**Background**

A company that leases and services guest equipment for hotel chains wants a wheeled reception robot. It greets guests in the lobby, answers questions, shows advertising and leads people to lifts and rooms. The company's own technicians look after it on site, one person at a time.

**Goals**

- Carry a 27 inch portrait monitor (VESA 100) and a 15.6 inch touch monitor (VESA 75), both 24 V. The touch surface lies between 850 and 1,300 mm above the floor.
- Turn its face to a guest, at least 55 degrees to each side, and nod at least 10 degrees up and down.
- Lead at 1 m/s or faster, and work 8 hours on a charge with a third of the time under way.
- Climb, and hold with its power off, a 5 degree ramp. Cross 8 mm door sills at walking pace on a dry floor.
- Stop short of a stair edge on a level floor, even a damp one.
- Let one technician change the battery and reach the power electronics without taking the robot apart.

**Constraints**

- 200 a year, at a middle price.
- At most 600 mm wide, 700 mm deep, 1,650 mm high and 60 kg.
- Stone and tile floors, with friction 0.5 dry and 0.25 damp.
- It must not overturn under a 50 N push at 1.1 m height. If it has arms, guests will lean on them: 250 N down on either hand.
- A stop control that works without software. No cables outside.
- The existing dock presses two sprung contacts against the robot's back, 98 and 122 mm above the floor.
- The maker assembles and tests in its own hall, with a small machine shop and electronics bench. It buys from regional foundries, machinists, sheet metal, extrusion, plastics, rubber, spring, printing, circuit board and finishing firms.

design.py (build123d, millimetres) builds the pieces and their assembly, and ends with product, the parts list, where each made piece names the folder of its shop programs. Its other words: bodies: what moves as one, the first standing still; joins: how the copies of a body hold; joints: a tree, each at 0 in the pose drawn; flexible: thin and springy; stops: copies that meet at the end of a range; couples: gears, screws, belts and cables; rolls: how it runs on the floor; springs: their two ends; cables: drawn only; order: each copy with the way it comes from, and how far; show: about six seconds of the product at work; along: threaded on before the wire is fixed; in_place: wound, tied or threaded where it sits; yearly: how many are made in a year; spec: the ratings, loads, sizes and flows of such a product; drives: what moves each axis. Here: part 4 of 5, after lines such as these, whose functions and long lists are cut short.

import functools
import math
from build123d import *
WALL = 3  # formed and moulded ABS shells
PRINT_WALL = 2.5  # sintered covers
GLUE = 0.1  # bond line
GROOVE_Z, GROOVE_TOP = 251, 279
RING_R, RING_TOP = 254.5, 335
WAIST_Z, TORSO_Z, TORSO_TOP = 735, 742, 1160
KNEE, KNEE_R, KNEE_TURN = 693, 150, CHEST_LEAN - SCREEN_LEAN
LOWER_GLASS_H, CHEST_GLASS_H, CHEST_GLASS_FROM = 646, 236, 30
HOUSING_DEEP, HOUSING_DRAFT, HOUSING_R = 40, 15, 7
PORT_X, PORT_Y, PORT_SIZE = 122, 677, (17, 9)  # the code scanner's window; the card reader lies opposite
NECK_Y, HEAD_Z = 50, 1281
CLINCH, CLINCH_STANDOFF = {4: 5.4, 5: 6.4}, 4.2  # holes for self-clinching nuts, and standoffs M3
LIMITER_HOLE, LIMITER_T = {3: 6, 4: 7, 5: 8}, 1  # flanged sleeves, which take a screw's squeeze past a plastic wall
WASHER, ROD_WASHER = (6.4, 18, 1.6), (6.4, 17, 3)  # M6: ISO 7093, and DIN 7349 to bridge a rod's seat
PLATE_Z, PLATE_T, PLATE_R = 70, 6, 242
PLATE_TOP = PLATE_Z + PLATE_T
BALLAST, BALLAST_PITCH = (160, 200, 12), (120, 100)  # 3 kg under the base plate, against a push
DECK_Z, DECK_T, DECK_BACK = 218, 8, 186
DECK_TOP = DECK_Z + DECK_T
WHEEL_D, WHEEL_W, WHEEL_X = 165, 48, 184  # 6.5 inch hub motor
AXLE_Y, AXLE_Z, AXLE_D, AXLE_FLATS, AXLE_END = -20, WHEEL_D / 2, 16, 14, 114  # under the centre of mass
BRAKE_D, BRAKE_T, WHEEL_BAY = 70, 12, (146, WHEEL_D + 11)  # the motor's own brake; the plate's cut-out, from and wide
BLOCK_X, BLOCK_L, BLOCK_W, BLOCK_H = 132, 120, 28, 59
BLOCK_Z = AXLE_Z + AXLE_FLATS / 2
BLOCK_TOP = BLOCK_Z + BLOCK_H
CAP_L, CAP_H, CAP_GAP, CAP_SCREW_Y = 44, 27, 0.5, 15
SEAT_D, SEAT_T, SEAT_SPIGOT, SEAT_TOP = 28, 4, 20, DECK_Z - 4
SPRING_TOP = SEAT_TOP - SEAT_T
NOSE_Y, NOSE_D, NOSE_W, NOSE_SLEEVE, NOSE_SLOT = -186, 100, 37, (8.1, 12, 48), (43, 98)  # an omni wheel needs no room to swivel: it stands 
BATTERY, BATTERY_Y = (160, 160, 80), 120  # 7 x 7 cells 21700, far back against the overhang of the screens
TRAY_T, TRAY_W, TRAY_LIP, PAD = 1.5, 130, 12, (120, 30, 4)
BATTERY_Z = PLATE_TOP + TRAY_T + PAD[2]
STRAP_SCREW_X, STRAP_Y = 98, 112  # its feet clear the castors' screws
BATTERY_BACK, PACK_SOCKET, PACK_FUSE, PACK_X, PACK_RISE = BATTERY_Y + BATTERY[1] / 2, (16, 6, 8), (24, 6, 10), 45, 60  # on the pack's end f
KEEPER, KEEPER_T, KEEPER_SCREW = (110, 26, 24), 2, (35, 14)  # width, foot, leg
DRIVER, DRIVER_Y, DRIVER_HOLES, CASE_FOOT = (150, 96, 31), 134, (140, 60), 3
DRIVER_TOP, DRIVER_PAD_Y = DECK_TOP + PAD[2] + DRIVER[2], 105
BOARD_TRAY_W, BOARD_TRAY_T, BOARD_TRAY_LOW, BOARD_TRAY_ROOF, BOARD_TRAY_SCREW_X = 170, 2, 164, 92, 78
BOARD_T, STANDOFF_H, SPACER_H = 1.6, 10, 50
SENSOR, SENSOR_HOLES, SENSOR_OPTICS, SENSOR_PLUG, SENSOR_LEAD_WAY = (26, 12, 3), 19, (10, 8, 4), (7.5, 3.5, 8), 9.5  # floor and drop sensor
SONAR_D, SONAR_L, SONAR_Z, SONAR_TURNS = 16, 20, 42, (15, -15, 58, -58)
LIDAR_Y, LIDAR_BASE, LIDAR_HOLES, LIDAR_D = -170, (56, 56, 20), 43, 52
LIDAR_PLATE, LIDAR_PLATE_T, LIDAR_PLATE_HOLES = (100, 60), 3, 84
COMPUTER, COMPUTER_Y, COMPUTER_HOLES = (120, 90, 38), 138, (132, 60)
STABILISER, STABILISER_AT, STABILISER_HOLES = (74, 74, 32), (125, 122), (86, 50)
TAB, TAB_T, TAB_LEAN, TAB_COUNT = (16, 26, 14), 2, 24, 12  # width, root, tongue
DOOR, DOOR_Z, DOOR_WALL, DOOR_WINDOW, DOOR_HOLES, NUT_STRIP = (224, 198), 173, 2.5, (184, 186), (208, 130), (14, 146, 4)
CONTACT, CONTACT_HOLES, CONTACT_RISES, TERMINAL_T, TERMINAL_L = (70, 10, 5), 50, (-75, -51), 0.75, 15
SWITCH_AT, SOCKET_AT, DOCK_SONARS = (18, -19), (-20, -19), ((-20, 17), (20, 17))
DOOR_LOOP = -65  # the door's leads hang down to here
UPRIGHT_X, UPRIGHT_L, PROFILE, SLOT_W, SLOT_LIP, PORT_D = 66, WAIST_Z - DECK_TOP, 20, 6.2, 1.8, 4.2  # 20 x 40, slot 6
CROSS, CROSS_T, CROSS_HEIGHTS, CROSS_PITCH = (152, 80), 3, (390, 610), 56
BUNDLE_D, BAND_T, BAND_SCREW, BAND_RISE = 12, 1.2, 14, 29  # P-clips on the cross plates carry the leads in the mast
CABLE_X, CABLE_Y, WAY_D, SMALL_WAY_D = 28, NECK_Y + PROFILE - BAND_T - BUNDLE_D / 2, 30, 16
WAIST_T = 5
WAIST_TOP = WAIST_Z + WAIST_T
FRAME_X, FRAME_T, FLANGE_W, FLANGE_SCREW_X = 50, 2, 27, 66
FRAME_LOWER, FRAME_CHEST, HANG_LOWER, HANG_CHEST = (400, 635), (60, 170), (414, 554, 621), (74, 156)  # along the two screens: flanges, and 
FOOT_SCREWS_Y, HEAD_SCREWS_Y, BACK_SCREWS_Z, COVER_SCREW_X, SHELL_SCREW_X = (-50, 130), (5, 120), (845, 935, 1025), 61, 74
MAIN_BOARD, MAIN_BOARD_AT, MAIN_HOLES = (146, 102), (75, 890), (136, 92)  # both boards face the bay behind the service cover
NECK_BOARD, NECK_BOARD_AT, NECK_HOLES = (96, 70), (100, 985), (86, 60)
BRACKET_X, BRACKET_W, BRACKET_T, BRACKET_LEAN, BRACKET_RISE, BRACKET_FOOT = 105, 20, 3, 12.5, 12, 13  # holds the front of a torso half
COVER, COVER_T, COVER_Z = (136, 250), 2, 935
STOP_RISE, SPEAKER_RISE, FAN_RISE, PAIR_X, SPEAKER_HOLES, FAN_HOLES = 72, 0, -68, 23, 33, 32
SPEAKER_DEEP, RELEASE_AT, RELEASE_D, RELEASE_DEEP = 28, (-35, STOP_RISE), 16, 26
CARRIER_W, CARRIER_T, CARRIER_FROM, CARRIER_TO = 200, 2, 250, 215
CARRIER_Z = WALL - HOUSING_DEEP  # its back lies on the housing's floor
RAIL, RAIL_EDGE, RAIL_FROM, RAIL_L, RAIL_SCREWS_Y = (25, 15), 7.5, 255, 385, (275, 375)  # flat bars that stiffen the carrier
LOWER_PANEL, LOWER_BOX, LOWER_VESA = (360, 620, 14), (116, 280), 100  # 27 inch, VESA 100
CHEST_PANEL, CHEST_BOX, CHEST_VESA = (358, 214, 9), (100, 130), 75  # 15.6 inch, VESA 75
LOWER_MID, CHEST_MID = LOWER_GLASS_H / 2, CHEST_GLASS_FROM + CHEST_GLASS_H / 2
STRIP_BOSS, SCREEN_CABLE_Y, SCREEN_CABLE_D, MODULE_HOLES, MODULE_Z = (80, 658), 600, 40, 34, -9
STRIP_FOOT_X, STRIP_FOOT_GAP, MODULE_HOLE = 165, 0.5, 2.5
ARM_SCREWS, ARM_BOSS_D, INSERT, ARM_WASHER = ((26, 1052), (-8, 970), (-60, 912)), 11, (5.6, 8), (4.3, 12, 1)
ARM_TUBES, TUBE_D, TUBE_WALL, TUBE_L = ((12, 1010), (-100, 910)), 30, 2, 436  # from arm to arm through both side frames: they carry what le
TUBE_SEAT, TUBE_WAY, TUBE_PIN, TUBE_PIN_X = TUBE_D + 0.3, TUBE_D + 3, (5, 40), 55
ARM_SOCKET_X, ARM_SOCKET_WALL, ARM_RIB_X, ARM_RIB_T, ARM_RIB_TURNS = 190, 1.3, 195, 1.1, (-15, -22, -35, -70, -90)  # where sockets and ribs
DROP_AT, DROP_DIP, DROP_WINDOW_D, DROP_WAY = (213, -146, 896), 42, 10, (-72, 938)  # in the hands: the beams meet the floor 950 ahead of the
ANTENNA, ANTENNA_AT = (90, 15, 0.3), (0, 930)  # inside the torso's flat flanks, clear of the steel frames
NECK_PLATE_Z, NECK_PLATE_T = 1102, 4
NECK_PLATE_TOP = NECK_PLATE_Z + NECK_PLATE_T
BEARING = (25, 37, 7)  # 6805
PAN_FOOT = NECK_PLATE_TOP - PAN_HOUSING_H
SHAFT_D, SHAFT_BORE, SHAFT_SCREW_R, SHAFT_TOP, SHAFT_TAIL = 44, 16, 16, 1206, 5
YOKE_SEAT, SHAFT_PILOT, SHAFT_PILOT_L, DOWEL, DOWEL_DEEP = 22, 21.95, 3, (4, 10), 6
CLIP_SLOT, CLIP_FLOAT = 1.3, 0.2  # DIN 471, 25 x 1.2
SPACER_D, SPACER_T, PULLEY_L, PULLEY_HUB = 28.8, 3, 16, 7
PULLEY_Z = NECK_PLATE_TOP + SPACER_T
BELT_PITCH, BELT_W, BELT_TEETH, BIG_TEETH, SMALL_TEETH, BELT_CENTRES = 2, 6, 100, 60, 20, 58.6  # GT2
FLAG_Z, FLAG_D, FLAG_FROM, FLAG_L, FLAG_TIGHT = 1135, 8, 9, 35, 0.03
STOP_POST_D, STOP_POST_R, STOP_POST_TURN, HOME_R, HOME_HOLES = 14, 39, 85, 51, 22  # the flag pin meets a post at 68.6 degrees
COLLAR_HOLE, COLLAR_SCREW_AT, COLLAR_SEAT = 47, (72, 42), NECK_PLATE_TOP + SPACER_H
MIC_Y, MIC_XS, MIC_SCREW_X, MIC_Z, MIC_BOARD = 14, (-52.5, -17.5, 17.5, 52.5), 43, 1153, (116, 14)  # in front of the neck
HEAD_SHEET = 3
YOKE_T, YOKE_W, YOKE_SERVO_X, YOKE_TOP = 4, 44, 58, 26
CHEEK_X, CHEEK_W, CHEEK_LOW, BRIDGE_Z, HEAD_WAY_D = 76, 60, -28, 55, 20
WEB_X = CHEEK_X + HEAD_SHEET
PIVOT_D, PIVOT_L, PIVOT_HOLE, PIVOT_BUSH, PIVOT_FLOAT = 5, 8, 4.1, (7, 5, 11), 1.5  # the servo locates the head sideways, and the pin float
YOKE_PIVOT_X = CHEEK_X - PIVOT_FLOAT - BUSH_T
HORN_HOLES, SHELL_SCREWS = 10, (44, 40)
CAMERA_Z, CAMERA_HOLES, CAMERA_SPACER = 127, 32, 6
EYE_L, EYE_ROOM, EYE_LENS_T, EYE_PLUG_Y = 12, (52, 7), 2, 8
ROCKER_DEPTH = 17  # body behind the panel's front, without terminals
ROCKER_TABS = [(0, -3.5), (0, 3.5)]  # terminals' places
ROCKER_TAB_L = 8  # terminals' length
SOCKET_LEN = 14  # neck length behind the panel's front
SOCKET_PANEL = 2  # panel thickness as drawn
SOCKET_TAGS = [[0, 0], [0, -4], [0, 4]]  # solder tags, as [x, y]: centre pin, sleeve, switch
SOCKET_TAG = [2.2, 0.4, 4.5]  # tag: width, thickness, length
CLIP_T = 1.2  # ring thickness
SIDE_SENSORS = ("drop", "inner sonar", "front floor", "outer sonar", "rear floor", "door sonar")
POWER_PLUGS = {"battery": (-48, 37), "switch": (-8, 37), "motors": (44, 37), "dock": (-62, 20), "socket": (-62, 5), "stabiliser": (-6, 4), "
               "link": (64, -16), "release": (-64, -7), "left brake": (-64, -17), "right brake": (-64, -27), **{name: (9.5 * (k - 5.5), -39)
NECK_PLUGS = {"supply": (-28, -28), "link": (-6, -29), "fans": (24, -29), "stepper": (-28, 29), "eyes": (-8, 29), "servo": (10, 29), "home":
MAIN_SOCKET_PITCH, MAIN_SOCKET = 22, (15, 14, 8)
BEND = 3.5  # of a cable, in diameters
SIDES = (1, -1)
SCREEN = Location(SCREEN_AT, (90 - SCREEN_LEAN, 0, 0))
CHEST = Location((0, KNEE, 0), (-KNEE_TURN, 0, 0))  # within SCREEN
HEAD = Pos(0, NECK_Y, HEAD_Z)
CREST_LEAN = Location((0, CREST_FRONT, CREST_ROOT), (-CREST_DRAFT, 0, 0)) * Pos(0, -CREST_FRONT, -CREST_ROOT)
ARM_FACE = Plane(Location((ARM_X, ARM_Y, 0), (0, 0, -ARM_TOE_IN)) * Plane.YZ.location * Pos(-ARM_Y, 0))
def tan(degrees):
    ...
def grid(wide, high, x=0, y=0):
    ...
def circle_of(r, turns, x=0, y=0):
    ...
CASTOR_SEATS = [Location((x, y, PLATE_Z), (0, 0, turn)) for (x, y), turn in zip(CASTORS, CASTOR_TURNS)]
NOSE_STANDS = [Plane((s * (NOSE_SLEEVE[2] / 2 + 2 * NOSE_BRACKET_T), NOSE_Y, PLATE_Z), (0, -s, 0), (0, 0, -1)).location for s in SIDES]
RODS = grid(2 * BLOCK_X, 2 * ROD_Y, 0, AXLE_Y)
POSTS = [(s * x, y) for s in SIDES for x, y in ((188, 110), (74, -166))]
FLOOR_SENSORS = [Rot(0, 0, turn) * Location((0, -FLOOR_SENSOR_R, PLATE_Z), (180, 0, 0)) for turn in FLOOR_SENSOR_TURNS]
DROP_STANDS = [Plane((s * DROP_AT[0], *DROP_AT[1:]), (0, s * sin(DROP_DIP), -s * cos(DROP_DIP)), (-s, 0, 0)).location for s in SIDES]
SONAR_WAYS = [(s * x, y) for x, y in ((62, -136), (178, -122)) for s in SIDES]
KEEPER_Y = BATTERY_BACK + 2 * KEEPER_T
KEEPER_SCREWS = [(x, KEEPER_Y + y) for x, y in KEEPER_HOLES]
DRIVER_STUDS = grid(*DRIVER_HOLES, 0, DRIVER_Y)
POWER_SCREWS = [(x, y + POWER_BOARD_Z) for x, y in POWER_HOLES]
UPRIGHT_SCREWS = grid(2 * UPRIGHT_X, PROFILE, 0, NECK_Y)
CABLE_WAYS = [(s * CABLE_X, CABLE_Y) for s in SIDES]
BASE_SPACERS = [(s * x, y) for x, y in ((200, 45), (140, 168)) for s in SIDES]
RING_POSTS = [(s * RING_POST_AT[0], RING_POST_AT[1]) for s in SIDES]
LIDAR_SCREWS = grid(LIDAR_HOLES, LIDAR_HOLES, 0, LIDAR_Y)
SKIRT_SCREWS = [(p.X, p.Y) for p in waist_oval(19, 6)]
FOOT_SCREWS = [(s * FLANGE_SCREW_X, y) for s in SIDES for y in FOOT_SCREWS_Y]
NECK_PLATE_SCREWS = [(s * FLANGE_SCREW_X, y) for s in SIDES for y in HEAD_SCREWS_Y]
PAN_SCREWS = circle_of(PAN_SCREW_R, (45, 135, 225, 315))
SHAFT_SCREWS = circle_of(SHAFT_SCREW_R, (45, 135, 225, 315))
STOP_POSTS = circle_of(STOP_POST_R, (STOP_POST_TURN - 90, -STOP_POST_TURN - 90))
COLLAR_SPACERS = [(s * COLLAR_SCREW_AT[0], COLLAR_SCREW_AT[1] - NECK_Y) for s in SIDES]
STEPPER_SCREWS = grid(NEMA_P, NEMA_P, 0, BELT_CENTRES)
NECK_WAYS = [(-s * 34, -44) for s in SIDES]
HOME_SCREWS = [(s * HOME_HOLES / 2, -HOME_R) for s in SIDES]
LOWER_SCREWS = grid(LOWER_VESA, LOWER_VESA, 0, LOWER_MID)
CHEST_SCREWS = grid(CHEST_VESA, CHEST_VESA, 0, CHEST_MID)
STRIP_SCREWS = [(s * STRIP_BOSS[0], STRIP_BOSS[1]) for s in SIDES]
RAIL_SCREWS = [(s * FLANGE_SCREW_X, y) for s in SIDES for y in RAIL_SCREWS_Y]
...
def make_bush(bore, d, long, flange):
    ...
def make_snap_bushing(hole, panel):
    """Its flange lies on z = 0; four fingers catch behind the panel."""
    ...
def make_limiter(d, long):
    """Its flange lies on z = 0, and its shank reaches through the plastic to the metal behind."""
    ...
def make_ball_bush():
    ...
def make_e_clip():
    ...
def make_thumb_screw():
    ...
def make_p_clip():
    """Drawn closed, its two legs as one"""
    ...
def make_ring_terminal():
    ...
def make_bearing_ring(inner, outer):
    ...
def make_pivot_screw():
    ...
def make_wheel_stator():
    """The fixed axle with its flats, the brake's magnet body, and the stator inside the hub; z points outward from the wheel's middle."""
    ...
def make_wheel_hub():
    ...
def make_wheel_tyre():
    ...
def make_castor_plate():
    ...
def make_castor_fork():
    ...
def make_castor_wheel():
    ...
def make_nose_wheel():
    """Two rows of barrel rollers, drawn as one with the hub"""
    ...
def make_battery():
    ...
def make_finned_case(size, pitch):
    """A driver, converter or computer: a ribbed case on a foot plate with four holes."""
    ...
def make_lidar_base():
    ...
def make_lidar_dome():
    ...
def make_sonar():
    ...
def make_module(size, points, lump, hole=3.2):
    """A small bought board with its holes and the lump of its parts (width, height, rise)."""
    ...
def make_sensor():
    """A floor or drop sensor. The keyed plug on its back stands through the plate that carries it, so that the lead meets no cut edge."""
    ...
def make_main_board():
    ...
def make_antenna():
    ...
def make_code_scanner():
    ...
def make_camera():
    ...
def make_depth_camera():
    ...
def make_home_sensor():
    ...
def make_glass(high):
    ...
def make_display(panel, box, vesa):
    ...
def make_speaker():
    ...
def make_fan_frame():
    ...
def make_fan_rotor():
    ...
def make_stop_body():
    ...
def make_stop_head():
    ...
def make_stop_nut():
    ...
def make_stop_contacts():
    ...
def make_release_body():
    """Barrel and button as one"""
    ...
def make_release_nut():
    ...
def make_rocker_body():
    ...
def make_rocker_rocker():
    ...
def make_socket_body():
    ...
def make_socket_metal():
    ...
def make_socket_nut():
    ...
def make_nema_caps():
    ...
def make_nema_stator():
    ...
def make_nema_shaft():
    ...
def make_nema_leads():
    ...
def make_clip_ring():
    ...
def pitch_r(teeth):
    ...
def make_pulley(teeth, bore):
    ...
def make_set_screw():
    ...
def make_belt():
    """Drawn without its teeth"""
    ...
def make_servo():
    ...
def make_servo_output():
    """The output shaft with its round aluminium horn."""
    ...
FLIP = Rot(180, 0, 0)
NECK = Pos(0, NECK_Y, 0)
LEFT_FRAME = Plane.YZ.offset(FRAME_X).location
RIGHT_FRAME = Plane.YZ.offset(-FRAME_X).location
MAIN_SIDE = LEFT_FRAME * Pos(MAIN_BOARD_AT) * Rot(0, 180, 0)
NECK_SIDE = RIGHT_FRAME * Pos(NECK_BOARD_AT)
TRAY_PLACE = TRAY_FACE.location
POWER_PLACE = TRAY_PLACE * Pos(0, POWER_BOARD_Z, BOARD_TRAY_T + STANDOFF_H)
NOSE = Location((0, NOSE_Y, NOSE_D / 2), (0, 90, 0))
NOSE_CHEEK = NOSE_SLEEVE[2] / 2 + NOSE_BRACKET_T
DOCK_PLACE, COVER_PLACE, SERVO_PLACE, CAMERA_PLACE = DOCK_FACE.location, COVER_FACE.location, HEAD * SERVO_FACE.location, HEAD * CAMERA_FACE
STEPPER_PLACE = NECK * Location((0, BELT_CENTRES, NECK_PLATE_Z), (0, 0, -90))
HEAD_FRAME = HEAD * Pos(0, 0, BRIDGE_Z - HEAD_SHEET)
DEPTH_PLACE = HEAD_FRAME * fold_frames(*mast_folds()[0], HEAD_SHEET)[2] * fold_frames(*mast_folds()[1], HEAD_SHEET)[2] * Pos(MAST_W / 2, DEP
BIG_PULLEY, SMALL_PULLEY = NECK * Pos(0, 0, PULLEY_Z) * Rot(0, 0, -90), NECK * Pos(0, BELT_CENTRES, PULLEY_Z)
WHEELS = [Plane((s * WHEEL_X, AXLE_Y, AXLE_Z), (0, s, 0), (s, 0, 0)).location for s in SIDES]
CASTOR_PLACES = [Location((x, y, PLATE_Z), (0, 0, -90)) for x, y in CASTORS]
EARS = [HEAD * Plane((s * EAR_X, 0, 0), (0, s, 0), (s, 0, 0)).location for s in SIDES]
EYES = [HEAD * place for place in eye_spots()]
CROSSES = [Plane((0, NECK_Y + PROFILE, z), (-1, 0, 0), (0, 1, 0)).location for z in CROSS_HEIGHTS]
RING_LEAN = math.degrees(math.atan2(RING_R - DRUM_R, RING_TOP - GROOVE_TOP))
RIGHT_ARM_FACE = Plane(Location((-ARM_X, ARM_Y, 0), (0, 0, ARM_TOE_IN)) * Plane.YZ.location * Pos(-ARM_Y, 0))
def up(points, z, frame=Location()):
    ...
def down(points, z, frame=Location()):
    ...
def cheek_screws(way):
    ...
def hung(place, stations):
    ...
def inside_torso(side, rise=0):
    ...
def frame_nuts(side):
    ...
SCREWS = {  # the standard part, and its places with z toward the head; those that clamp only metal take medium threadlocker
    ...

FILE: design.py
    "Skirt screw": ("ISO7380 M4x10", down(SKIRT_SCREWS, WAIST_Z - WALL)),
    "Upright head screw": ("ISO4762 M5x20", up(UPRIGHT_SCREWS, WAIST_TOP + FRAME_T)),
    "Frame foot screw": ("ISO4762 M5x8", up(FOOT_SCREWS, WAIST_TOP + FRAME_T) + up(bracket_screws(), WAIST_TOP + BRACKET_T)),
    "Main board screw": ("ISO7380 M3x6", up(grid(*MAIN_HOLES), STANDOFF_H + BOARD_T, MAIN_SIDE)),
    "Neck board screw": ("ISO7380 M3x6", up(grid(*NECK_HOLES), STANDOFF_H + BOARD_T, NECK_SIDE)),
    "Neck plate screw": ("ISO4762 M5x10", up(NECK_PLATE_SCREWS, NECK_PLATE_TOP)),
    "Pan housing screw": ("ISO7380 M4x12", up(PAN_SCREWS, NECK_PLATE_TOP, NECK)),
    "Stepper screw": ("ISO4762 M3x8", up(STEPPER_SCREWS, NECK_PLATE_TOP, NECK)),
    "Home sensor screw": ("ISO4762 M3x8", up(HOME_SCREWS, NECK_PLATE_TOP + 3, NECK)),
    "Stop post screw": ("ISO7380 M6x16", down(STOP_POSTS, NECK_PLATE_Z, NECK)),
    "Lower display screw": ("ISO7380 M4x12", down(LOWER_SCREWS, -HOUSING_DEEP - LIMITER_T, SCREEN)),
    "Chest display screw": ("ISO7380 M4x12", down(CHEST_SCREWS, -HOUSING_DEEP - LIMITER_T, SCREEN * CHEST)),
    "Strip screw": ("TAPPING 4.2x16", down(STRIP_SCREWS, -HOUSING_DEEP, SCREEN)),
    "Module screw": ("TAPPING 2.2x6.5", down(MODULE_SCREWS, MODULE_Z - BOARD_T, SCREEN)),
    "Rail screw": ("ISO7380 M5x16", down(RAIL_SCREWS, -HOUSING_DEEP - LIMITER_T, SCREEN)),
    "Lower carrier screw": ("ISO4762 M5x16", hung(SCREEN, HANG_LOWER)),
    "Chest carrier screw": ("ISO4762 M5x8", hung(SCREEN * CHEST, HANG_CHEST)),
    "Left arm screw": ("ISO7380 M4x12", inside_torso(1, ARM_WASHER[2])),
    "Right arm screw": ("ISO7380 M4x12", inside_torso(-1, ARM_WASHER[2])),
    "Torso screw": ("ISO7380 M4x8", up([(s * SHELL_SCREW_X, z - COVER_Z) for s in SIDES for z in BACK_SCREWS_Z], 0, COVER_PLACE)),
    "Torso front screw": ("ISO7380 M4x10", [place * Pos(0, 0, -WALL - 0.3) * FLIP for place in bracket_spots()[1]]),
    "Service cover screw": ("ISO7380 M4x10", up(COVER_SCREWS, COVER_T, COVER_PLACE)),
    "Microphone screw": ("TAPPING 2.2x6.5", down([(s * MIC_SCREW_X, MIC_Y) for s in SIDES], MIC_Z - BOARD_T)),
    "Collar screw": ("ISO7380 M4x8", up(STOP_POSTS + COLLAR_SPACERS, COLLAR_SEAT + PRINT_WALL, NECK)),
    "Yoke screw": ("ISO4762 M4x12", up(SHAFT_SCREWS, SHAFT_TOP + YOKE_T, NECK)),
    "Shield screw": ("TAPPING 2.9x13", up(SHIELD_SCREWS, SHAFT_TOP + YOKE_T, NECK)),
    "Servo screw": ("ISO7380 M4x8", down(SERVO_SCREWS, 0, SERVO_PLACE)),
    "Horn screw": ("ISO7380 M3x6", up(grid(HORN_HOLES, HORN_HOLES), CHEEK_X + HEAD_SHEET - YOKE_SERVO_X, SERVO_PLACE)),
    "Camera screw": ("ISO7380 M3x6", up(grid(CAMERA_HOLES, CAMERA_HOLES), CAMERA_SPACER + BOARD_T, CAMERA_PLACE)),
    "Mast screw": ("ISO7380 M3x6", down(DEPTH_SCREWS, -HEAD_SHEET, DEPTH_PLACE)),
    "Lower head screw": ("ISO4762 M3x6", cheek_screws(-1)),
    "Upper head screw": ("ISO4762 M3x6", cheek_screws(1)),
}

PLACES = {
    **{name: places for name, (_, places) in SCREWS.items()},
    "Castor plate": CASTOR_SEATS, "Castor fork": CASTOR_PLACES, "Castor wheel": CASTOR_PLACES,
    "Nose bracket": NOSE_STANDS, "Floor sensor": FLOOR_SENSORS,
    "Guide rod": up(RODS, PLATE_TOP), "Buffer": up(RODS, PLATE_TOP),
    "Wheel stator": WHEELS, "Wheel hub": WHEELS, "Wheel tyre": WHEELS,
    "Axle block": [Location((s * BLOCK_X, AXLE_Y, BLOCK_Z), (0, 0, 90)) for s in SIDES],
    "Axle cap": [Location((s * BLOCK_X, AXLE_Y, BLOCK_Z - CAP_GAP), (0, 0, 90)) for s in SIDES],
    "Guide bush": up(RODS, BLOCK_Z), "Rod clip": up(RODS, SEAT_TOP), "Rod foot washer": down(RODS, PLATE_Z), "Rod head washer": up(RODS, DECK_TOP),
    "Spring": up(RODS, BLOCK_TOP), "Spring seat": up(RODS, SPRING_TOP),
    "Post": up(POSTS, PLATE_TOP),
    "Pad": [*up([(0, BATTERY_Y + s * 55) for s in SIDES], PLATE_TOP + TRAY_T), Pos(0, STRAP_Y, BATTERY_Z + BATTERY[2]), Pos(0, DRIVER_PAD_Y, DECK_TOP)],
    "Power board standoff": up(POWER_SCREWS, 0, TRAY_PLACE), "Driver stud": down(DRIVER_STUDS, DRIVER_TOP + BOARD_TRAY_T), "Driver nut": down(DRIVER_STUDS, DRIVER_TOP - CASE_FOOT),
    "Keeper screw": up(KEEPER_SCREWS, PLATE_TOP + KEEPER_T),
    "Drop bracket": DROP_STANDS, "Drop sensor": drop_spots(), "Scanner spacer": up(LIDAR_SCREWS, DECK_Z),
    "Base bushing": up(SONAR_WAYS, PLATE_TOP), "Neck bushing": up(NECK_WAYS, NECK_PLATE_TOP, NECK),
    "Nut strip": [place * Pos(0, 0, -DOOR_WALL - WALL - 2 * GLUE - NUT_STRIP[2]) for place in door_spots()[0]],
    "Front sonar": sonar_spots(), "Rear sonar": up(DOCK_SONARS, 0, DOCK_PLACE),
    "Upright": up([(s * UPRIGHT_X, NECK_Y) for s in SIDES], DECK_TOP), "Cross plate": CROSSES,
    "Slot nut": [p for place in CROSSES for p in up(grid(2 * UPRIGHT_X, CROSS_PITCH), -SLOT_LIP, place)],
    "Deck bushing": up(CABLE_WAYS, DECK_TOP), "Waist bushing": up(CABLE_WAYS, WAIST_TOP),
    "P-clip": [place * Location((s * CABLE_X, BAND_RISE, 0), (180, 0, 90 - 90 * s)) for place in CROSSES for s in SIDES],
    "Torso bracket": bracket_spots()[0], "Bracket nut": [place * Pos(0, 0, BRACKET_T) for place in bracket_spots()[1]],
    "Rail": [SCREEN * Location((s * FLANGE_SCREW_X, RAIL_FROM, CARRIER_Z + CARRIER_T + RAIL[1] * (s < 0)), (0, 90 - 90 * s, 0)) for s in SIDES],
    "Rail sleeve": down(RAIL_SCREWS, -HOUSING_DEEP, SCREEN), "VESA sleeve": down(LOWER_SCREWS, -HOUSING_DEEP, SCREEN) + down(CHEST_SCREWS, -HOUSING_DEEP, SCREEN * CHEST),
    "Ring post": up(RING_POSTS, DECK_TOP), "Base ring washer": up(BASE_SPACERS + RING_POSTS, GROOVE_TOP + WALL),
    "Rim tab": [Rot(0, 0, 360 * k / TAB_COUNT) * Location((0, RING_R - WALL - 0.25, RING_TOP - 0.5), (90 - RING_LEAN, 0, 0)) for k in range(TAB_COUNT)],
    "Base spacer": up(BASE_SPACERS, DECK_TOP), "Stop post": up(STOP_POSTS, NECK_PLATE_TOP, NECK), "Collar spacer": up(COLLAR_SPACERS, NECK_PLATE_TOP, NECK),
    "Gasket": up([(x, MIC_Y) for x in MIC_XS], MIC_Z),
    "Charging contact": up([(0, rise) for rise in CONTACT_RISES], 0, DOCK_PLACE),
    "Contact sleeve": down(CONTACT_SCREWS, -DOOR_WALL, DOCK_PLACE), "Ring terminal": [p * Rot(0, 0, 180) for p in down(CONTACT_SCREWS[::2], -DOOR_WALL - LIMITER_T, DOCK_PLACE)],
    "Main board standoff": up(grid(*MAIN_HOLES), -FRAME_T, MAIN_SIDE), "Neck board standoff": up(grid(*NECK_HOLES), -FRAME_T, NECK_SIDE),
    "Camera standoff": up(grid(CAMERA_HOLES, CAMERA_HOLES), 0, CAMERA_PLACE), "Head bushing": [HEAD * Pos(0, 0, BRIDGE_Z), CAMERA_PLACE],
    "Pan bearing inner": up([(0, NECK_Y)], PAN_FOOT) + up([(0, NECK_Y)], NECK_PLATE_TOP - BEARING[2]),
    "Pan bearing outer": up([(0, NECK_Y)], PAN_FOOT) + up([(0, NECK_Y)], NECK_PLATE_TOP - BEARING[2]),
    "Pulley set screw": [place * Location((r + 5, 0, PULLEY_HUB / 2), (0, 90, 0)) for place, r in ((BIG_PULLEY, BEARING[0] / 2), (SMALL_PULLEY, 2))],
    "Speaker": down([(s * PAIR_X, SPEAKER_RISE) for s in SIDES], 0, COVER_PLACE),
    "Speaker stud": down(SPEAKER_STUDS, COVER_T, COVER_PLACE), "Speaker nut": down(SPEAKER_STUDS, -3, COVER_PLACE),
    "Fan stud": down(FAN_STUDS, COVER_T, COVER_PLACE), "Fan nut": down(FAN_STUDS, -10, COVER_PLACE),
    "Fan frame": down([(s * PAIR_X, FAN_RISE) for s in SIDES], 0, COVER_PLACE), "Fan rotor": down([(s * PAIR_X, FAN_RISE) for s in SIDES], 0, COVER_PLACE),
    **{f"{name} arm insert": [place * Pos(0, 0, WALL) * FLIP for place in arm_spots(s)] for name, s in (("Left", 1), ("Right", -1))},
    "Left arm washer": inside_torso(1), "Right arm washer": inside_torso(-1), "Antenna": antenna_spots(),
    "Arm tube": [Pos(0, y, z) for y, z in ARM_TUBES], "Tube pin": [Location((s * TUBE_PIN_X, y + TUBE_PIN[1] / 2, z), (-90, 0, 0)) for y, z in ARM_TUBES for s in SIDES],
    "Frame bushing": [Location((s * (FRAME_X + FRAME_T), *DROP_WAY), (0, s * 90, 0)) for s in SIDES],
    **{f"{name} frame nut": down([(s * FLANGE_SCREW_X, y) for y in HEAD_SCREWS_Y], NECK_PLATE_Z - FRAME_T) for name, s in (("Left", 1), ("Right", -1))},
    **{f"{name} torso nut": frame_nuts(s) for name, s in (("Left", 1), ("Right", -1))},
    "Carrier nut": [place * Pos(0, 0, -FRAME_T - CARRIER_T) * FLIP for place in SCREWS["Chest carrier screw"][1]],
    "Arm inlay": [ARM_FACE.offset(-1).location, RIGHT_ARM_FACE.location],
    "Eye ring": EYES, "Eye lens": [place * Pos(0, 0, -EYE_LENS_T) for place in EYES], "Eye board": [place * Pos(0, 0, -EYE_L - BOARD_T) for place in EYES],
    "Ear pod": EARS, "Ear cap": [place * Pos(0, 0, 2 + GLUE) for place in EARS],
}


def copies(name, piece=None):
    piece = piece or make_screw(SCREWS[name][0])
    return [place * piece for place in PLACES[name]]


if __name__ == "__main__":
    board_standoff, rod_washer, sonar = make_sleeve(3, CLINCH_STANDOFF, FRAME_T + STANDOFF_H), make_sleeve(*ROD_WASHER), make_sonar()
    sensor, arm_washer = make_sensor(), make_sleeve(*ARM_WASHER)
    assembly = Compound(children=[
        Pos(0, 0, PLATE_Z) * make_base_plate(),  # Base plate-1
        Pos(0, AXLE_Y, PLATE_Z - BALLAST[2]) * make_ballast(),  # Ballast-1
        *copies("Castor plate", make_castor_plate()),  # Castor plate
        *copies("Castor fork", make_castor_fork()),  # Castor fork
        *copies("Castor wheel", make_castor_wheel()),  # Castor wheel
        *copies("Nose bracket", make_nose_bracket()),  # Nose bracket
        NOSE * Pos(0, 0, -NOSE_SLEEVE[2] / 2) * make_sleeve(*NOSE_SLEEVE),  # Nose sleeve-1
        NOSE * make_nose_wheel(),  # Nose wheel-1
        NOSE * Pos(0, 0, -NOSE_CHEEK) * FLIP * make_locknut(8),  # Nose nut-1
        *copies("Floor sensor", sensor),  # Floor sensor
        *copies("Guide rod", make_guide_rod()),  # Guide rod
        *copies("Buffer", make_buffer()),  # Buffer
        *copies("Axle block", make_axle_block()),  # Axle block
        *copies("Axle cap", make_axle_cap()),  # Axle cap
        *copies("Guide bush", make_ball_bush()),  # Guide bush
        *copies("Wheel stator", make_wheel_stator()),  # Wheel stator
        *copies("Wheel hub", make_wheel_hub()),  # Wheel hub
        *copies("Wheel tyre", make_wheel_tyre()),  # Wheel tyre
        *copies("Spring", make_spring()),  # Spring
        *copies("Spring seat", make_spring_seat()),  # Spring seat
        *copies("Rod clip", make_e_clip()),  # Rod clip
        *copies("Rod foot washer", rod_washer),  # Rod foot washer
        *copies("Rod head washer", rod_washer),  # Rod head washer
        Pos(0, BATTERY_Y, PLATE_TOP) * make_battery_tray(),  # Battery tray-1
        *copies("Pad", make_pad()),  # Pad
        Pos(0, BATTERY_Y, BATTERY_Z) * make_battery(),  # Battery-1
        Pos(0, STRAP_Y, BATTERY_Z + BATTERY[2] + PAD[2]) * make_battery_strap(),  # Battery strap-1
        Pos(0, KEEPER_Y, PLATE_TOP) * make_battery_keeper(),  # Battery keeper-1
        *copies("Keeper screw", make_thumb_screw()),  # Keeper screw
        TRAY_PLACE * make_board_tray(),  # Board tray-1
        *copies("Driver stud", make_stud(4, 12)),  # Driver stud
        Pos(0, DRIVER_Y, DRIVER_TOP) * FLIP * make_finned_case(DRIVER, DRIVER_HOLES),  # Wheel driver-1
        *copies("Driver nut", make_locknut(4)),  # Driver nut
        *copies("Power board standoff", board_standoff),  # Power board standoff
        POWER_PLACE * make_power_board(),  # Power board-1
        *copies("Drop bracket", make_drop_bracket()),  # Drop bracket
        *copies("Drop sensor", sensor),  # Drop sensor
        *copies("Base bushing", make_snap_bushing(SMALL_WAY_D, PLATE_T)),  # Base bushing
        Pos() * make_plinth(),  # Plinth-1
        *copies("Front sonar", sonar),  # Front sonar
        *copies("Post", make_post()),  # Post
        Pos(0, 0, DECK_Z) * make_deck(),  # Deck-1
        *copies("Deck bushing", make_snap_bushing(WAY_D, DECK_T)),  # Deck bushing
        *copies("Upright", make_upright()),  # Upright
        *copies("Slot nut", make_slot_nut()),  # Slot nut
        *copies("Cross plate", make_cross_plate()),  # Cross plate
        *copies("P-clip", make_p_clip()),  # P-clip
        Pos(0, 0, DECK_Z - LIDAR_PLATE_T) * make_scanner_plate(),  # Scanner plate-1
        *copies("Scanner spacer", make_sleeve(3.2, 6, DECK_T)),  # Scanner spacer
        Pos(0, LIDAR_Y, DECK_TOP) * make_lidar_base(),  # Laser scanner-1
        Pos(0, LIDAR_Y, DECK_TOP + LIDAR_BASE[2]) * make_lidar_dome(),  # Laser scanner dome-1
        Pos(0, COMPUTER_Y, DECK_Z) * FLIP * make_finned_case(COMPUTER, COMPUTER_HOLES),  # Navigation computer-1
        Pos(*STABILISER_AT, DECK_Z) * FLIP * make_finned_case(STABILISER, STABILISER_HOLES),  # Stabiliser-1
        *copies("Base spacer", make_standoff(6, SPACER_H)),  # Base spacer
        *copies("Ring post", make_ring_post()),  # Ring post
        Pos() * make_base_cover(),  # Base cover-1
        Pos() * make_base_ring(),  # Base ring-1
        *copies("Base ring washer", make_sleeve(*WASHER)),  # Base ring washer
        *copies("Rim tab", make_rim_tab()),  # Rim tab
        *copies("Nut strip", make_nut_strip()),  # Nut strip
        DOCK_PLACE * make_door(),  # Door-1
        *copies("Charging contact", make_contact()),  # Charging contact
        *copies("Contact sleeve", make_limiter(3, DOOR_WALL)),  # Contact sleeve
        *copies("Ring terminal", make_ring_terminal()),  # Ring terminal
        *copies("Rear sonar", sonar),  # Rear sonar
        DOCK_PLACE * Pos(SWITCH_AT) * make_rocker_body(),  # Main switch-1
        DOCK_PLACE * Pos(SWITCH_AT) * make_rocker_rocker(),  # Main switch rocker-1
        DOCK_PLACE * Pos(SOCKET_AT) * make_socket_body(),  # Charging socket-1
        DOCK_PLACE * Pos(SOCKET_AT) * make_socket_metal(),  # Charging socket pins-1
        DOCK_PLACE * Pos(*SOCKET_AT, SOCKET_PANEL - DOOR_WALL) * make_socket_nut(),  # Charging socket nut-1
        Pos() * make_skirt(),  # Skirt-1
        Pos(0, 0, WAIST_Z) * make_waist_plate(),  # Waist plate-1
        *copies("Waist bushing", make_snap_bushing(WAY_D, WAIST_T)),  # Waist bushing
        *copies("Torso bracket", make_torso_bracket()),  # Torso bracket
        *copies("Bracket nut", make_clinch_nut(4)),  # Bracket nut
        LEFT_FRAME * make_left_frame(),  # Left frame-1
        RIGHT_FRAME * make_right_frame(),  # Right frame-1
        *copies("Main board standoff", board_standoff),  # Main board standoff
        MAIN_SIDE * Pos(0, 0, STANDOFF_H) * make_main_board(),  # Main board-1
        *copies("Neck board standoff", board_standoff),  # Neck board standoff
        NECK_SIDE * Pos(0, 0, STANDOFF_H) * make_neck_board(),  # Neck board-1
        SCREEN * make_display_housing(),  # Display housing-1
        SCREEN * Pos(0, 0, CARRIER_Z) * make_carrier(),  # Display carrier-1
        *copies("Rail", make_rail()),  # Rail
        *copies("Rail sleeve", make_limiter(5, WALL)),  # Rail sleeve
        *copies("VESA sleeve", make_limiter(4, WALL)),  # VESA sleeve
        SCREEN * Pos(0, SCREEN_CABLE_Y, CARRIER_Z) * FLIP * make_snap_bushing(SCREEN_CABLE_D, CARRIER_T),  # Display bushing-1
        SCREEN * Pos(0, LOWER_MID) * make_display(LOWER_PANEL, LOWER_BOX, LOWER_VESA),  # Portrait display-1
        SCREEN * Pos(0, LOWER_MID) * make_glass(LOWER_GLASS_H),  # Portrait glass-1
        SCREEN * CHEST * Pos(0, CHEST_MID) * make_display(CHEST_PANEL, CHEST_BOX, CHEST_VESA),  # Chest display-1
        SCREEN * CHEST * Pos(0, CHEST_MID) * make_glass(CHEST_GLASS_H),  # Chest glass-1
        SCREEN * make_strip(),  # Strip-1
        SCREEN * Pos(PORT_X, PORT_Y, MODULE_Z) * FLIP * make_code_scanner(),  # Code scanner-1
        SCREEN * Pos(-PORT_X, PORT_Y, MODULE_Z) * FLIP * make_module((43, 40, BOARD_T), [(s * MODULE_HOLES / 2, 0) for s in SIDES], (16, 16, 4), MODULE_HOLE),  # Card reader-1
        Pos() * make_left_torso(),  # Left torso-1
        Pos() * make_right_torso(),  # Right torso-1
        Pos() * make_left_arm(),  # Left arm-1
        Pos() * make_right_arm(),  # Right arm-1
        *copies("Left frame nut", make_clinch_nut(5)),  # Left frame nut
        *copies("Right frame nut", make_clinch_nut(5)),  # Right frame nut
        *copies("Left torso nut", make_clinch_nut(4)),  # Left torso nut
        *copies("Right torso nut", make_clinch_nut(4)),  # Right torso nut
        *copies("Carrier nut", make_clinch_nut(5)),  # Carrier nut
        *copies("Left arm insert", make_insert()),  # Left arm insert
        *copies("Right arm insert", make_insert()),  # Right arm insert
        *copies("Left arm washer", arm_washer),  # Left arm washer
        *copies("Right arm washer", arm_washer),  # Right arm washer
        *copies("Arm tube", make_arm_tube()),  # Arm tube
        *copies("Tube pin", make_spring_pin(*TUBE_PIN)),  # Tube pin
        *copies("Frame bushing", make_snap_bushing(SMALL_WAY_D, FRAME_T)),  # Frame bushing
        *copies("Antenna", make_antenna()),  # Antenna
        *copies("Arm inlay", make_arm_inlay()),  # Arm inlay
        COVER_PLACE * make_service_cover(),  # Service cover-1
        *copies("Speaker stud", make_stud(3, 10)),  # Speaker stud
        *copies("Speaker", make_speaker()),  # Speaker
        *copies("Speaker nut", make_locknut(3)),  # Speaker nut
        *copies("Fan stud", make_stud(3, 18)),  # Fan stud
        *copies("Fan nut", make_locknut(3)),  # Fan nut
        *copies("Fan frame", make_fan_frame()),  # Fan frame
        *copies("Fan rotor", make_fan_rotor()),  # Fan rotor
        COVER_PLACE * Pos(0, STOP_RISE, COVER_T) * make_stop_body(),  # Stop button-1
        COVER_PLACE * Pos(0, STOP_RISE, COVER_T) * make_stop_head(),  # Stop button head-1
        COVER_PLACE * Pos(0, STOP_RISE, COVER_T) * make_stop_nut(),  # Stop button nut-1
        COVER_PLACE * Pos(0, STOP_RISE, COVER_T) * make_stop_contacts(),  # Stop button contacts-1
        COVER_PLACE * Pos(*RELEASE_AT, COVER_T) * make_release_body(),  # Release button-1
        COVER_PLACE * Pos(*RELEASE_AT, COVER_T) * make_release_nut(),  # Release button nut-1
        NECK * Pos(0, 0, NECK_PLATE_Z) * make_neck_plate(),  # Neck plate-1
        *copies("Neck bushing", make_snap_bushing(SMALL_WAY_D, NECK_PLATE_T)),  # Neck bushing
        NECK * Pos(0, 0, PAN_FOOT) * make_pan_housing(),  # Pan housing-1
        *copies("Pan bearing inner", make_bearing_ring(BEARING[0], 28.8)),  # Pan bearing inner
        *copies("Pan bearing outer", make_bearing_ring(29, BEARING[1])),  # Pan bearing outer
        NECK * Pos(0, 0, PAN_FOOT) * make_pan_shaft(),  # Pan shaft-1
        NECK * Pos(0, 0, NECK_PLATE_TOP) * make_pan_spacer(),  # Pan spacer-1

        NECK * Pos(0, 0, PAN_FOOT - CLIP_FLOAT - CLIP_T) * make_clip_ring(),  # Circlip-1
        NECK * Location((0, -FLAG_FROM, FLAG_Z), (90, 0, 0)) * make_pin(FLAG_D, FLAG_L),  # Flag pin-1
        BIG_PULLEY * make_pulley(BIG_TEETH, BEARING[0]),  # Pan pulley-1
        SMALL_PULLEY * make_pulley(SMALL_TEETH, 5),  # Motor pulley-1
        *copies("Pulley set screw", make_set_screw()),  # Pulley set screw
        NECK * Pos(0, 0, PULLEY_Z + (PULLEY_HUB + PULLEY_L) / 2) * make_belt(),  # Pan belt-1
        STEPPER_PLACE * make_nema_caps(),  # Pan motor-1
        STEPPER_PLACE * make_nema_stator(),  # Pan motor stator-1
        STEPPER_PLACE * make_nema_leads(),  # Pan motor leads-1
        STEPPER_PLACE * make_nema_shaft(),  # Pan motor rotor-1
        NECK * Pos(0, -HOME_R, NECK_PLATE_TOP) * make_home_sensor(),  # Home sensor-1
        *copies("Stop post", make_stop_post()),  # Stop post
        *copies("Collar spacer", make_standoff(4, SPACER_H)),  # Collar spacer
        Pos() * make_collar(),  # Collar-1
        Pos(0, MIC_Y, MIC_Z) * FLIP * make_module((*MIC_BOARD, BOARD_T), [(s * MIC_SCREW_X, 0) for s in SIDES], (20, 8, 3), MODULE_HOLE),  # Microphone array-1
        *copies("Gasket", make_gasket()),  # Gasket
        NECK * Pos(SHAFT_SCREW_R, 0, SHAFT_TOP - DOWEL_DEEP) * make_pin(*DOWEL),  # Yoke dowel-1
        NECK * Pos(0, 0, SHAFT_TOP) * make_yoke(),  # Yoke-1
        HEAD * make_neck_shield(),  # Neck shield-1
        SERVO_PLACE * make_servo(),  # Tilt servo-1
        SERVO_PLACE * make_servo_output(),  # Tilt servo output-1
        HEAD * Location((-YOKE_PIVOT_X, 0, 0), (0, -90, 0)) * make_bush(PIVOT_D + 0.04, *PIVOT_BUSH),  # Pivot bush-1
        HEAD * Location((-CHEEK_X, 0, 0), (0, 90, 0)) * make_pivot_screw(),  # Pivot screw-1
        HEAD * Location((-WEB_X, 0, 0), (0, -90, 0)) * make_locknut(4),  # Pivot nut-1
        HEAD_FRAME * make_head_frame(),  # Head frame-1
        *copies("Head bushing", make_snap_bushing(HEAD_WAY_D, HEAD_SHEET)),  # Head bushing
        *copies("Camera standoff", make_standoff(3, CAMERA_SPACER)),  # Camera standoff
        CAMERA_PLACE * Pos(0, 0, CAMERA_SPACER) * make_camera(),  # Camera-1
        DEPTH_PLACE * make_depth_camera(),  # Depth camera-1
        HEAD * make_lower_head(),  # Lower head-1
        HEAD * make_upper_head(),  # Upper head-1
        HEAD * CREST_LEAN * make_crest_window(),  # Crest window-1
        HEAD * make_visor(),  # Visor-1
        *copies("Eye ring", make_eye_ring()),  # Eye ring
        *copies("Eye lens", make_eye_lens()),  # Eye lens
        *copies("Eye board", make_eye_board()),  # Eye board
        *copies("Ear pod", make_ear_pod()),  # Ear pod
        *copies("Ear cap", make_ear_cap()),  # Ear cap
        *copies("Castor screw"),  # Castor screw
        *copies("Ballast screw"),  # Ballast screw
        *copies("Nose bracket screw"),  # Nose bracket screw
        *copies("Nose bolt"),  # Nose bolt
        *copies("Floor sensor screw"),  # Floor sensor screw
        *copies("Cap screw"),  # Cap screw
        *copies("Post foot screw"),  # Post foot screw
        *copies("Post head screw"),  # Post head screw
        *copies("Rod foot screw"),  # Rod foot screw
        *copies("Rod head screw"),  # Rod head screw
        *copies("Ring post screw"),  # Ring post screw
        *copies("Tray screw"),  # Tray screw
        *copies("Strap screw"),  # Strap screw
        *copies("Board tray screw"),  # Board tray screw
        *copies("Power board screw"),  # Power board screw
        *copies("Drop sensor screw"),  # Drop sensor screw
        *copies("Drop bracket screw"),  # Drop bracket screw
        *copies("Plinth screw"),  # Plinth screw
        *copies("Upright foot screw"),  # Upright foot screw
        *copies("Cross plate screw"),  # Cross plate screw
        *copies("P-clip screw"),  # P-clip screw
        *copies("Scanner screw"),  # Scanner screw
        *copies("Scanner plate screw"),  # Scanner plate screw
        *copies("Computer screw"),  # Computer screw
        *copies("Stabiliser screw"),  # Stabiliser screw
        *copies("Base ring screw"),  # Base ring screw
        *copies("Contact screw"),  # Contact screw
        *copies("Door screw"),  # Door screw
        *copies("Skirt screw"),  # Skirt screw
        *copies("Upright head screw"),  # Upright head screw
        *copies("Frame foot screw"),  # Frame foot screw
        *copies("Main board screw"),  # Main board screw
        *copies("Neck board screw"),  # Neck board screw
        *copies("Neck plate screw"),  # Neck plate screw
        *copies("Pan housing screw"),  # Pan housing screw
        *copies("Stepper screw"),  # Stepper screw
        *copies("Home sensor screw"),  # Home sensor screw
        *copies("Stop post screw"),  # Stop post screw
        *copies("Lower display screw"),  # Lower display screw
        *copies("Chest display screw"),  # Chest display screw
        *copies("Strip screw"),  # Strip screw
        *copies("Module screw"),  # Module screw
        *copies("Rail screw"),  # Rail screw
        *copies("Lower carrier screw"),  # Lower carrier screw
        *copies("Chest carrier screw"),  # Chest carrier screw
        *copies("Left arm screw"),  # Left arm screw
        *copies("Right arm screw"),  # Right arm screw
        *copies("Torso screw"),  # Torso screw
        *copies("Torso front screw"),  # Torso front screw
        *copies("Service cover screw"),  # Service cover screw
        *copies("Microphone screw"),  # Microphone screw
        *copies("Collar screw"),  # Collar screw
        *copies("Yoke screw"),  # Yoke screw
        *copies("Shield screw"),  # Shield screw
        *copies("Servo screw"),  # Servo screw
        *copies("Horn screw"),  # Horn screw
        *copies("Camera screw"),  # Camera screw
        *copies("Mast screw"),  # Mast screw
        *copies("Lower head screw"),  # Lower head screw
        *copies("Upper head screw"),  # Upper head screw
    ])


# ---------------------------------------------------------------- the product
def each(*names):
    return [f"{name}-{k + 1}" for name in names for k in range(len(PLACES.get(name, [0])))]


def made(material, finish, *names):
    return {name: {"folder": name.lower().replace(" ", "_"), "material": material, "finish": finish} for name in names}


def bought(what, material, finish, grams, *threads):
    return {"bought": what, "material": material, "finish": finish, "grams": grams, **({"threads": list(threads)} if threads else {})}


def thread(d, at, z0, z1, male=False, pitch=None):
    return {"male": male, "d": d, "pitch": pitch or {3: 0.5, 4: 0.7, 5: 0.8, 6: 1}[d], "from": [*at, z0], "to": [*at, z1]}


def limiter(d, long, metal):
    return bought(f"flanged compression limiter M{d} x {long}, flange {d + 8}, {metal}", metal, metal, round(0.3 * d + 0.1, 1))


def standoff(d, high, metal="brass"):
    return bought(f"male-female hexagon standoff M{d} x {high} + {2 * d}, {metal}", metal, metal, round(d * d * high / 45, 1),
                  thread(d, (0, 0), 0, -2 * d, True), thread(d, (0, 0), high, high - min(high - 1, 2 * d)))


def snap_bushing(hole, panel):
    return bought(f"nylon snap bushing for a {hole} mm hole, bore {hole - 4}, {panel} mm panel", "PA6", "black plastic", round(hole * (panel + 8) / 260, 1))


def set_screw_hole(bore, teeth):
    return {"male": False, "d": 3, "pitch": 0.5, "from": [bore / 2, 0, PULLEY_HUB / 2], "to": [pitch_r(teeth) + 1.7, 0, PULLEY_HUB / 2]}


def way(place, sign=1):
    return [round(sign * v, 4) for v in Plane(place).z_dir]


def put(names, direction, travel):
    return {"put": names if isinstance(names, list) else [names], "from": list(direction), "travel": travel}


def fit(name, travel=22, sign=1):
    """Steps that bring each copy in along its own z, those of one direction together."""
    ways = {}
    for copy, place in zip(each(name), PLACES[name]):
        ways.setdefault(tuple(way(place, sign)), []).append(copy)
    return [put(names, direction, travel) for direction, names in ways.items()]


def group(name, steps, direction, travel):
    return [{"group": name, "steps": steps}, put("@" + name, direction, travel)]


def wheel_unit(k):
    pair = (2 * k - 1, 2 * k)
    return group(f"wheel unit {k}", [
        {"put": [f"Axle block-{k}"]}, put([f"Guide bush-{i}" for i in pair], UNDER, 62),
        put([f"Wheel {part}-{k}" for part in ("stator", "hub", "tyre")], UNDER, 30), put(f"Axle cap-{k}", UNDER, 30), put([f"Cap screw-{i}" for i in pair], UNDER, 40)], Z, 225)


def frame_unit(name, board, side):
    return group(name.lower() + " frame", [{"put": [f"{name} frame-1"]}, *fit(f"{name} frame nut", 8), *fit(f"{name} torso nut", 8), *fit(board + " standoff", 15, -1),
                                           put(board + "-1", way(side), 30), *fit(board + " screw")], way(KNEE_PLACE, -1), 60)


def drop_unit(k):
    out, inward, pair = way(drop_spots()[k - 1]), way(DROP_STANDS[k - 1]), (2 * k - 1, 2 * k)
    return [*group(f"drop sensor {k}", [{"put": [f"Drop bracket-{k}"]}, put(f"Drop sensor-{k}", out, 15), put([f"Drop sensor screw-{i}" for i in pair], out, 15)], inward, 80),
            put([f"Drop bracket screw-{i}" for i in pair], inward, 80)]


def arm_unit(side, s, k):
    name = side.capitalize()
    return group(side + " side", [{"put": [f"{name} arm-1"]}, put(f"Arm inlay-{k}", (s, 0, 0), 10), *fit(f"{name} arm insert", 50), *drop_unit(k), put(f"{name} torso-1", (-s, 0, 0), 80),
                                  *fit(f"{name} arm washer"), *fit(f"{name} arm screw"), put(f"Antenna-{k}", (-s, 0, 0), 20)], (s, 0, 0), 220)


def wire(d, colour, *points):
    """A cable from corner to corner, each rounded to its bend radius; (body, point) for one that is not on the chassis."""
    bodies, corners = zip(*[(p[0], Vector(p[1])) if isinstance(p[0], str) else ("chassis", Vector(p)) for p in points])
    runs = [(b - a).normalized() for a, b in zip(corners, corners[1:])]
    through = [(bodies[0], corners[0], runs[0])]
    for body, corner, before, after in zip(bodies[1:], corners[1:], runs, runs[1:]):
        back = BEND * d * tan(before.get_angle(after) / 2)
        through += [(body, corner - before * back, before), (body, corner + after * back, after)] if back > 0.5 else [(body, corner, after)]
    through.append((bodies[-1], corners[-1], runs[-1]))
    return {"d": d, "finish": colour + " rubber", "through": [[body, [round(v, 2) for v in p], [round(v, 3) for v in run]] for body, p, run in through]}


def on(place, *point):
    return tuple((place * Pos(*point)).position)


def power_plug(name, out, dy=0):
    """Out of a plug of the power board, toward the door."""
    return [on(POWER_PLACE * Pos(POWER_PLUGS[name]), 0, dy, BOARD_T + rise) for rise in (0, out)]


def round_tray(plug, out, lane, to):
    """From a plug round the board tray's edge, clear of the battery's way out, and forward along a lane (x, z)."""
    (x, z), (pad, turn) = lane, power_plug(plug, out)
    return pad, turn, (x, turn[1], z), (x, to, z)


def sensor_lane(name, s, to):
    k = SIDE_SENSORS.index(name)
    return round_tray(f"{HANDS[s < 0]} {name}", 12 + 3 * k, (s * (88 + 3 * k), BOARD_TRAY_LOW), to)


def past_battery(name, s, x, y):
    """A sensor's lead beside the battery and between the axles, to a point above the base plate."""
    k = SIDE_SENSORS.index(name)
    lane, z = sensor_lane(name, s, DECK_BACK - 10), 96 + 4 * k
    return *lane, (lane[-1][0], 28, z), (s * 60, 0, z), (s * 60, -45, z), (s * min(abs(x), 100), -110, z), (x, y, z)


def into_driver(s, lane, y, z):
    return (s * lane, y, z), (s * (DRIVER_HOLES[0] / 2 - 6), y, z)


def neck_plug(name, out, dx=0):
    return [on(NECK_SIDE * Pos(NECK_PLUGS[name]), dx, 0, STANDOFF_H + BOARD_T + rise) for rise in (0, out)]


def main_socket(k, way, z, dy=0):
    """Socket -2 to 2 on the main board's upper (1) or lower (-1) edge."""
    x, y, edge = on(MAIN_SIDE, -k * MAIN_SOCKET_PITCH - dy, way * MAIN_BOARD[1] / 2, STANDOFF_H + BOARD_T + MAIN_SOCKET[2] / 2)
    return (x, y, edge), (x, y, z)


def rising(x, y, low, high):
    return (x, y, low), (x, y, high)


def into_housing(x, dy):
    return [on(SCREEN, x, SCREEN_CABLE_Y + dy, z) for z in (-85, BEHIND_PANELS)]


def to_sonar(name, s, k):
    """Down through one of the base plate's bushings."""
    (x, y), place = SONAR_WAYS[k], sonar_spots()[k]
    return *past_battery(name, s, x, y), (x, y, PLATE_Z - 12), on(place, 0, 0, -SONAR_L - 10), on(place, 0, 0, -SONAR_L)


def to_front_floor(s):
    x, y, z = on(FLOOR_SENSORS[s < 0], 0, 0, -SENSOR_PLUG[2])
    return *past_battery("front floor", s, x, y), (x, y, z)


def to_rear_floor(s):
    (x, y, z), (pad, turn) = on(FLOOR_SENSORS[2 + (s < 0)], 0, 0, -SENSOR_PLUG[2]), power_plug(HANDS[s < 0] + " rear floor", 24)
    return pad, turn, (x, turn[1], BOARD_TRAY_LOW), (x, y, z + 22), (x, y, z)


def to_drop_sensor(s, turn):
    """Up the mast, out through side frame and torso, and over the tube's socket into the hand."""
    (y, z), place, (foot, head) = DROP_WAY, drop_spots()[s < 0], up_the_mast(s, 2.5, turn, 170, 757)
    return (*sensor_lane("drop", s, 85), (foot[0], 85, foot[2]), foot, head, (s * 44, head[1], 770), (s * 44, 20, 775), (s * 36, y, 800), (s * 36, y, z), (s * ARM_SOCKET_X, y, z), (s * ARM_SOCKET_X, -116, z - 4),
            on(place, 0, 0, -SENSOR_PLUG[2] - 8), on(place, 0, 0, -SENSOR_PLUG[2]))


def to_antenna(s):
    """From a U.FL socket near the main board's front edge, out through the side frame's bushing, with slack to put the torso on."""
    (y, z), place = DROP_WAY, antenna_spots()[s < 0]
    return (*[on(MAIN_SIDE, MAIN_BOARD[0] / 2 - 5, 20 + 10 * s, STANDOFF_H + BOARD_T + rise) for rise in (0, 15)], (s * 30, y + 4, z), (s * 80, y + 4, z), (s * 130, y / 2, z - 90),
            *[on(place, 0, 0, rise) for rise in (15, ANTENNA[2])])


def from_stabiliser(k, y, z):
    x = STABILISER_AT[0] - 32 + 6 * k
    return (x, STABILISER_AT[1] - STABILISER[1] / 2, z), (x, y, z)


def to_door(plug, out, *ends, dy=0):
    """From a plug to points of the door, long enough to be pulled while the door is held a hand's width off."""
    return *power_plug(plug, out, dy), *[on(DOCK_PLACE, *end) for end in ends]


def door_loop(down_at, up_at, deep):
    """The foot of a lead's service loop behind the door."""
    return [(x, DOOR_LOOP, -deep) for x in (down_at, up_at)]


def up_the_mast(s, d, turn, low, high):
    """A lead of this diameter in the left (1) or right (-1) bundle."""
    (x, y), = circle_of((BUNDLE_D - d) / 2 - 0.1, [turn], s * CABLE_X, CABLE_Y)
    return rising(x, y, low, high)


def up_the_neck(k, z, dx=0):
    """Lead k of four through the hollow pan shaft."""
    (x, y), = circle_of(3.8, [90 * k], dx, NECK_Y)
    return *rising(x, y, z, PAN_FOOT - 20), ("neck", (x, y, SHAFT_TOP + 14))


def in_head(place, *point):
    return "head", on(place, *point)


Z, UNDER, BACK, FRONT = (0, 0, 1), (0, 0, -1), (0, 1, 0), (0, -1, 0)
OUT_OF_SCREEN, OUT_OF_CHEST, KNEE_PLACE = way(SCREEN), way(SCREEN * CHEST), SCREEN * Rot(-KNEE_TURN / 2, 0, 0)
HUB_MOTOR = "servo hub motor 6.5 inch, 24 V 150 W, 5 N m, with Hall sensors, 1024 line encoder and spring-applied brake 3 N m"
OMNI_WHEEL = "double omni wheel 100 x 37, rubber rollers, ball bearings on a sleeve 8 x 48, 50 kg"
CASTOR = "swivel castor, top plate 60 x 60, 50 x 20 rubber, 40 kg"
SCANNER = "laser scanner, 360 degrees, 25 m, 5 V 2 W"
STOP = "emergency stop button 22 mm, 40 mm head, twist release, 2 NC"
RELEASE = "stainless momentary button M16, with plug, 24 V 3 A"
SWITCH = "round rocker switch, hole 23, on-off, 16 A 250 V"
SOCKET = "DC barrel socket, panel 5.5 x 2.5, M12, with break contact, 30 V 5 A"
FAN = "axial fan 40 x 40 x 10, 12 V 1 W, 11 m3/h"
PAN_MOTOR = "NEMA stepper motor 17, 42 x 40, D shaft 5, 0.42 N m"
TILT_SERVO = "serial bus servo standard 65 g, 270 deg, 3.2 N m, reports angle and load, with aluminium horn"
SONAR = bought("ultrasonic sensor 16 mm, 5 V, trigger and echo on one wire", "ABS", "black plastic", 12)
HANDS = ("left", "right")
CORES = (("red", 1), ("black", -1))
CLINCHED = {"Board tray": ("Driver stud", "Power board standoff"), "Display carrier": ("Carrier nut",), "Service cover": ("Speaker stud", "Fan stud"),
            "Left frame": ("Left frame nut", "Left torso nut", "Main board standoff"), "Right frame": ("Right frame nut", "Right torso nut", "Neck board standoff")}

BEHIND_PANELS, UNDER_DECK, DRIVER_PLUGS, EYE_BACK = -26, DECK_Z - 12, DRIVER_TOP - 17, -EYE_L - BOARD_T
COMPUTER_FRONT, BRAKE_X = COMPUTER_Y - COMPUTER[1] / 2, WHEEL_X - (WHEEL_W + BRAKE_T + 1) / 2

# Rails
#   battery  21 to 29.4 V, 14 A: the pack, through its own 15 A fuse and the main switch; charged at 29.4 V 4 A through a 6.3 A wire fuse from the dock contacts or the socket, each behind its own diode
#   motor    10 A: from the battery rail through relay K1, whose coil the stop button's first contact opens; a capacitor holds it in for 1.5 s more, while the motors brake; a suppressor clamps it
#   24 V     5 A, stabiliser, on a 5 A fuse: portrait display 1 A, main board with chest display and speakers 1 A, navigation computer 0.5 A
#   system   battery volts, 3 A fuse: relay coils, the run rail, and the converters for 5 V (controllers, sensors; the sonars behind a fuse of their own) and 12 V (fans, eyes)
#   run      1.7 A: from the system rail through the stop button's second contact: pan motor, the tilt servo's 5 V 3 A converter, and through relay K2 both brakes and the wheel driver's quick-stop input
# Drivers and inputs
#   hub motors with Hall sensors and encoders: wheel driver, a lead out of each axle; it takes its orders by CAN from the navigation computer, and slows at 1.8 m/s2 at most, also when its quick-stop input falls
#   pan motor: A4988 on the neck board, 1 A a phase;  tilt servo: one-wire bus from the neck board, through the pan shaft; the board backs it off when it reports over 0.6 N m
#   home sensor, two fans, two eye boards: neck board;  six sonars, four floor sensors, two drop sensors: power board, each on a plug and a controller pin of its own; JST ZH for the sonars, PH for the others
#   a drop sensor that reads 20 mm low, or nothing, slows the robot to 0.15 m/s, as does the first metre after a turn; reversing and going down a ramp are held to 0.3 m/s; 120 mm low, or a floor sensor without a floor, opens K2
#   stop button: it cuts all four drives and applies the brakes by its contacts alone; K1 and K2 stay open after it until a new start is ordered
#   charging socket: both relay coils return through its break contact, so with a plug in it the motors are dead and the brakes are on
#   laser scanner, depth camera: navigation computer;  camera, microphones, speakers, code scanner, card reader, both displays, Wi-Fi antenna (left) and 4G antenna (right): main board
CABLES = [
    wire(6, "red", *power_plug("battery", 37), *[(PACK_X, BATTERY_BACK + out, BATTERY_Z + PACK_RISE) for out in (36, PACK_SOCKET[1])]),
    wire(6, "red", *to_door("switch", 40, (58, 70, -22), *door_loop(64, SWITCH_AT[0], 22), (SWITCH_AT[0], SWITCH_AT[1] + ROCKER_TABS[0][1], 3 - ROCKER_DEPTH - ROCKER_TAB_L))),
    wire(6, "red", *round_tray("motors", 32, (-96, DRIVER_PLUGS), DECK_BACK), *into_driver(-1, 96, 152, DRIVER_PLUGS)),
    wire(3, "yellow", *round_tray("quick stop", 15, (-89, 238), DECK_BACK), *into_driver(-1, 89, 172, 238)),
    wire(4, "black", *to_door("socket", 43, *door_loop(-64, SOCKET_AT[0], 34), (SOCKET_AT[0], SOCKET_AT[1] + SOCKET_TAGS[1][1], -SOCKET_LEN - SOCKET_TAG[2]))),
    *[wire(2.5, colour, *to_door("dock", 34 + 3 * k, (-80, 40 + 4 * k, 3 * k - 28), (-76, rise, 3 * k - 26), *[(CONTACT_HOLES / 2 - TERMINAL_L - out, rise, -DOOR_WALL - LIMITER_T - 1.65) for out in (18, 0)], dy=4 * k - 2))
      for k, (colour, rise) in enumerate(zip(("black", "red"), CONTACT_RISES))],
    *[wire(2.5, "grey", *to_door(f"{hand} door sonar", 32, *door_loop(x / 4, 1.5 * x, 44), (2 * x, rise, -30), (x, rise, -30), (x, rise, -SONAR_L))) for hand, (x, rise) in zip(HANDS, DOCK_SONARS)],
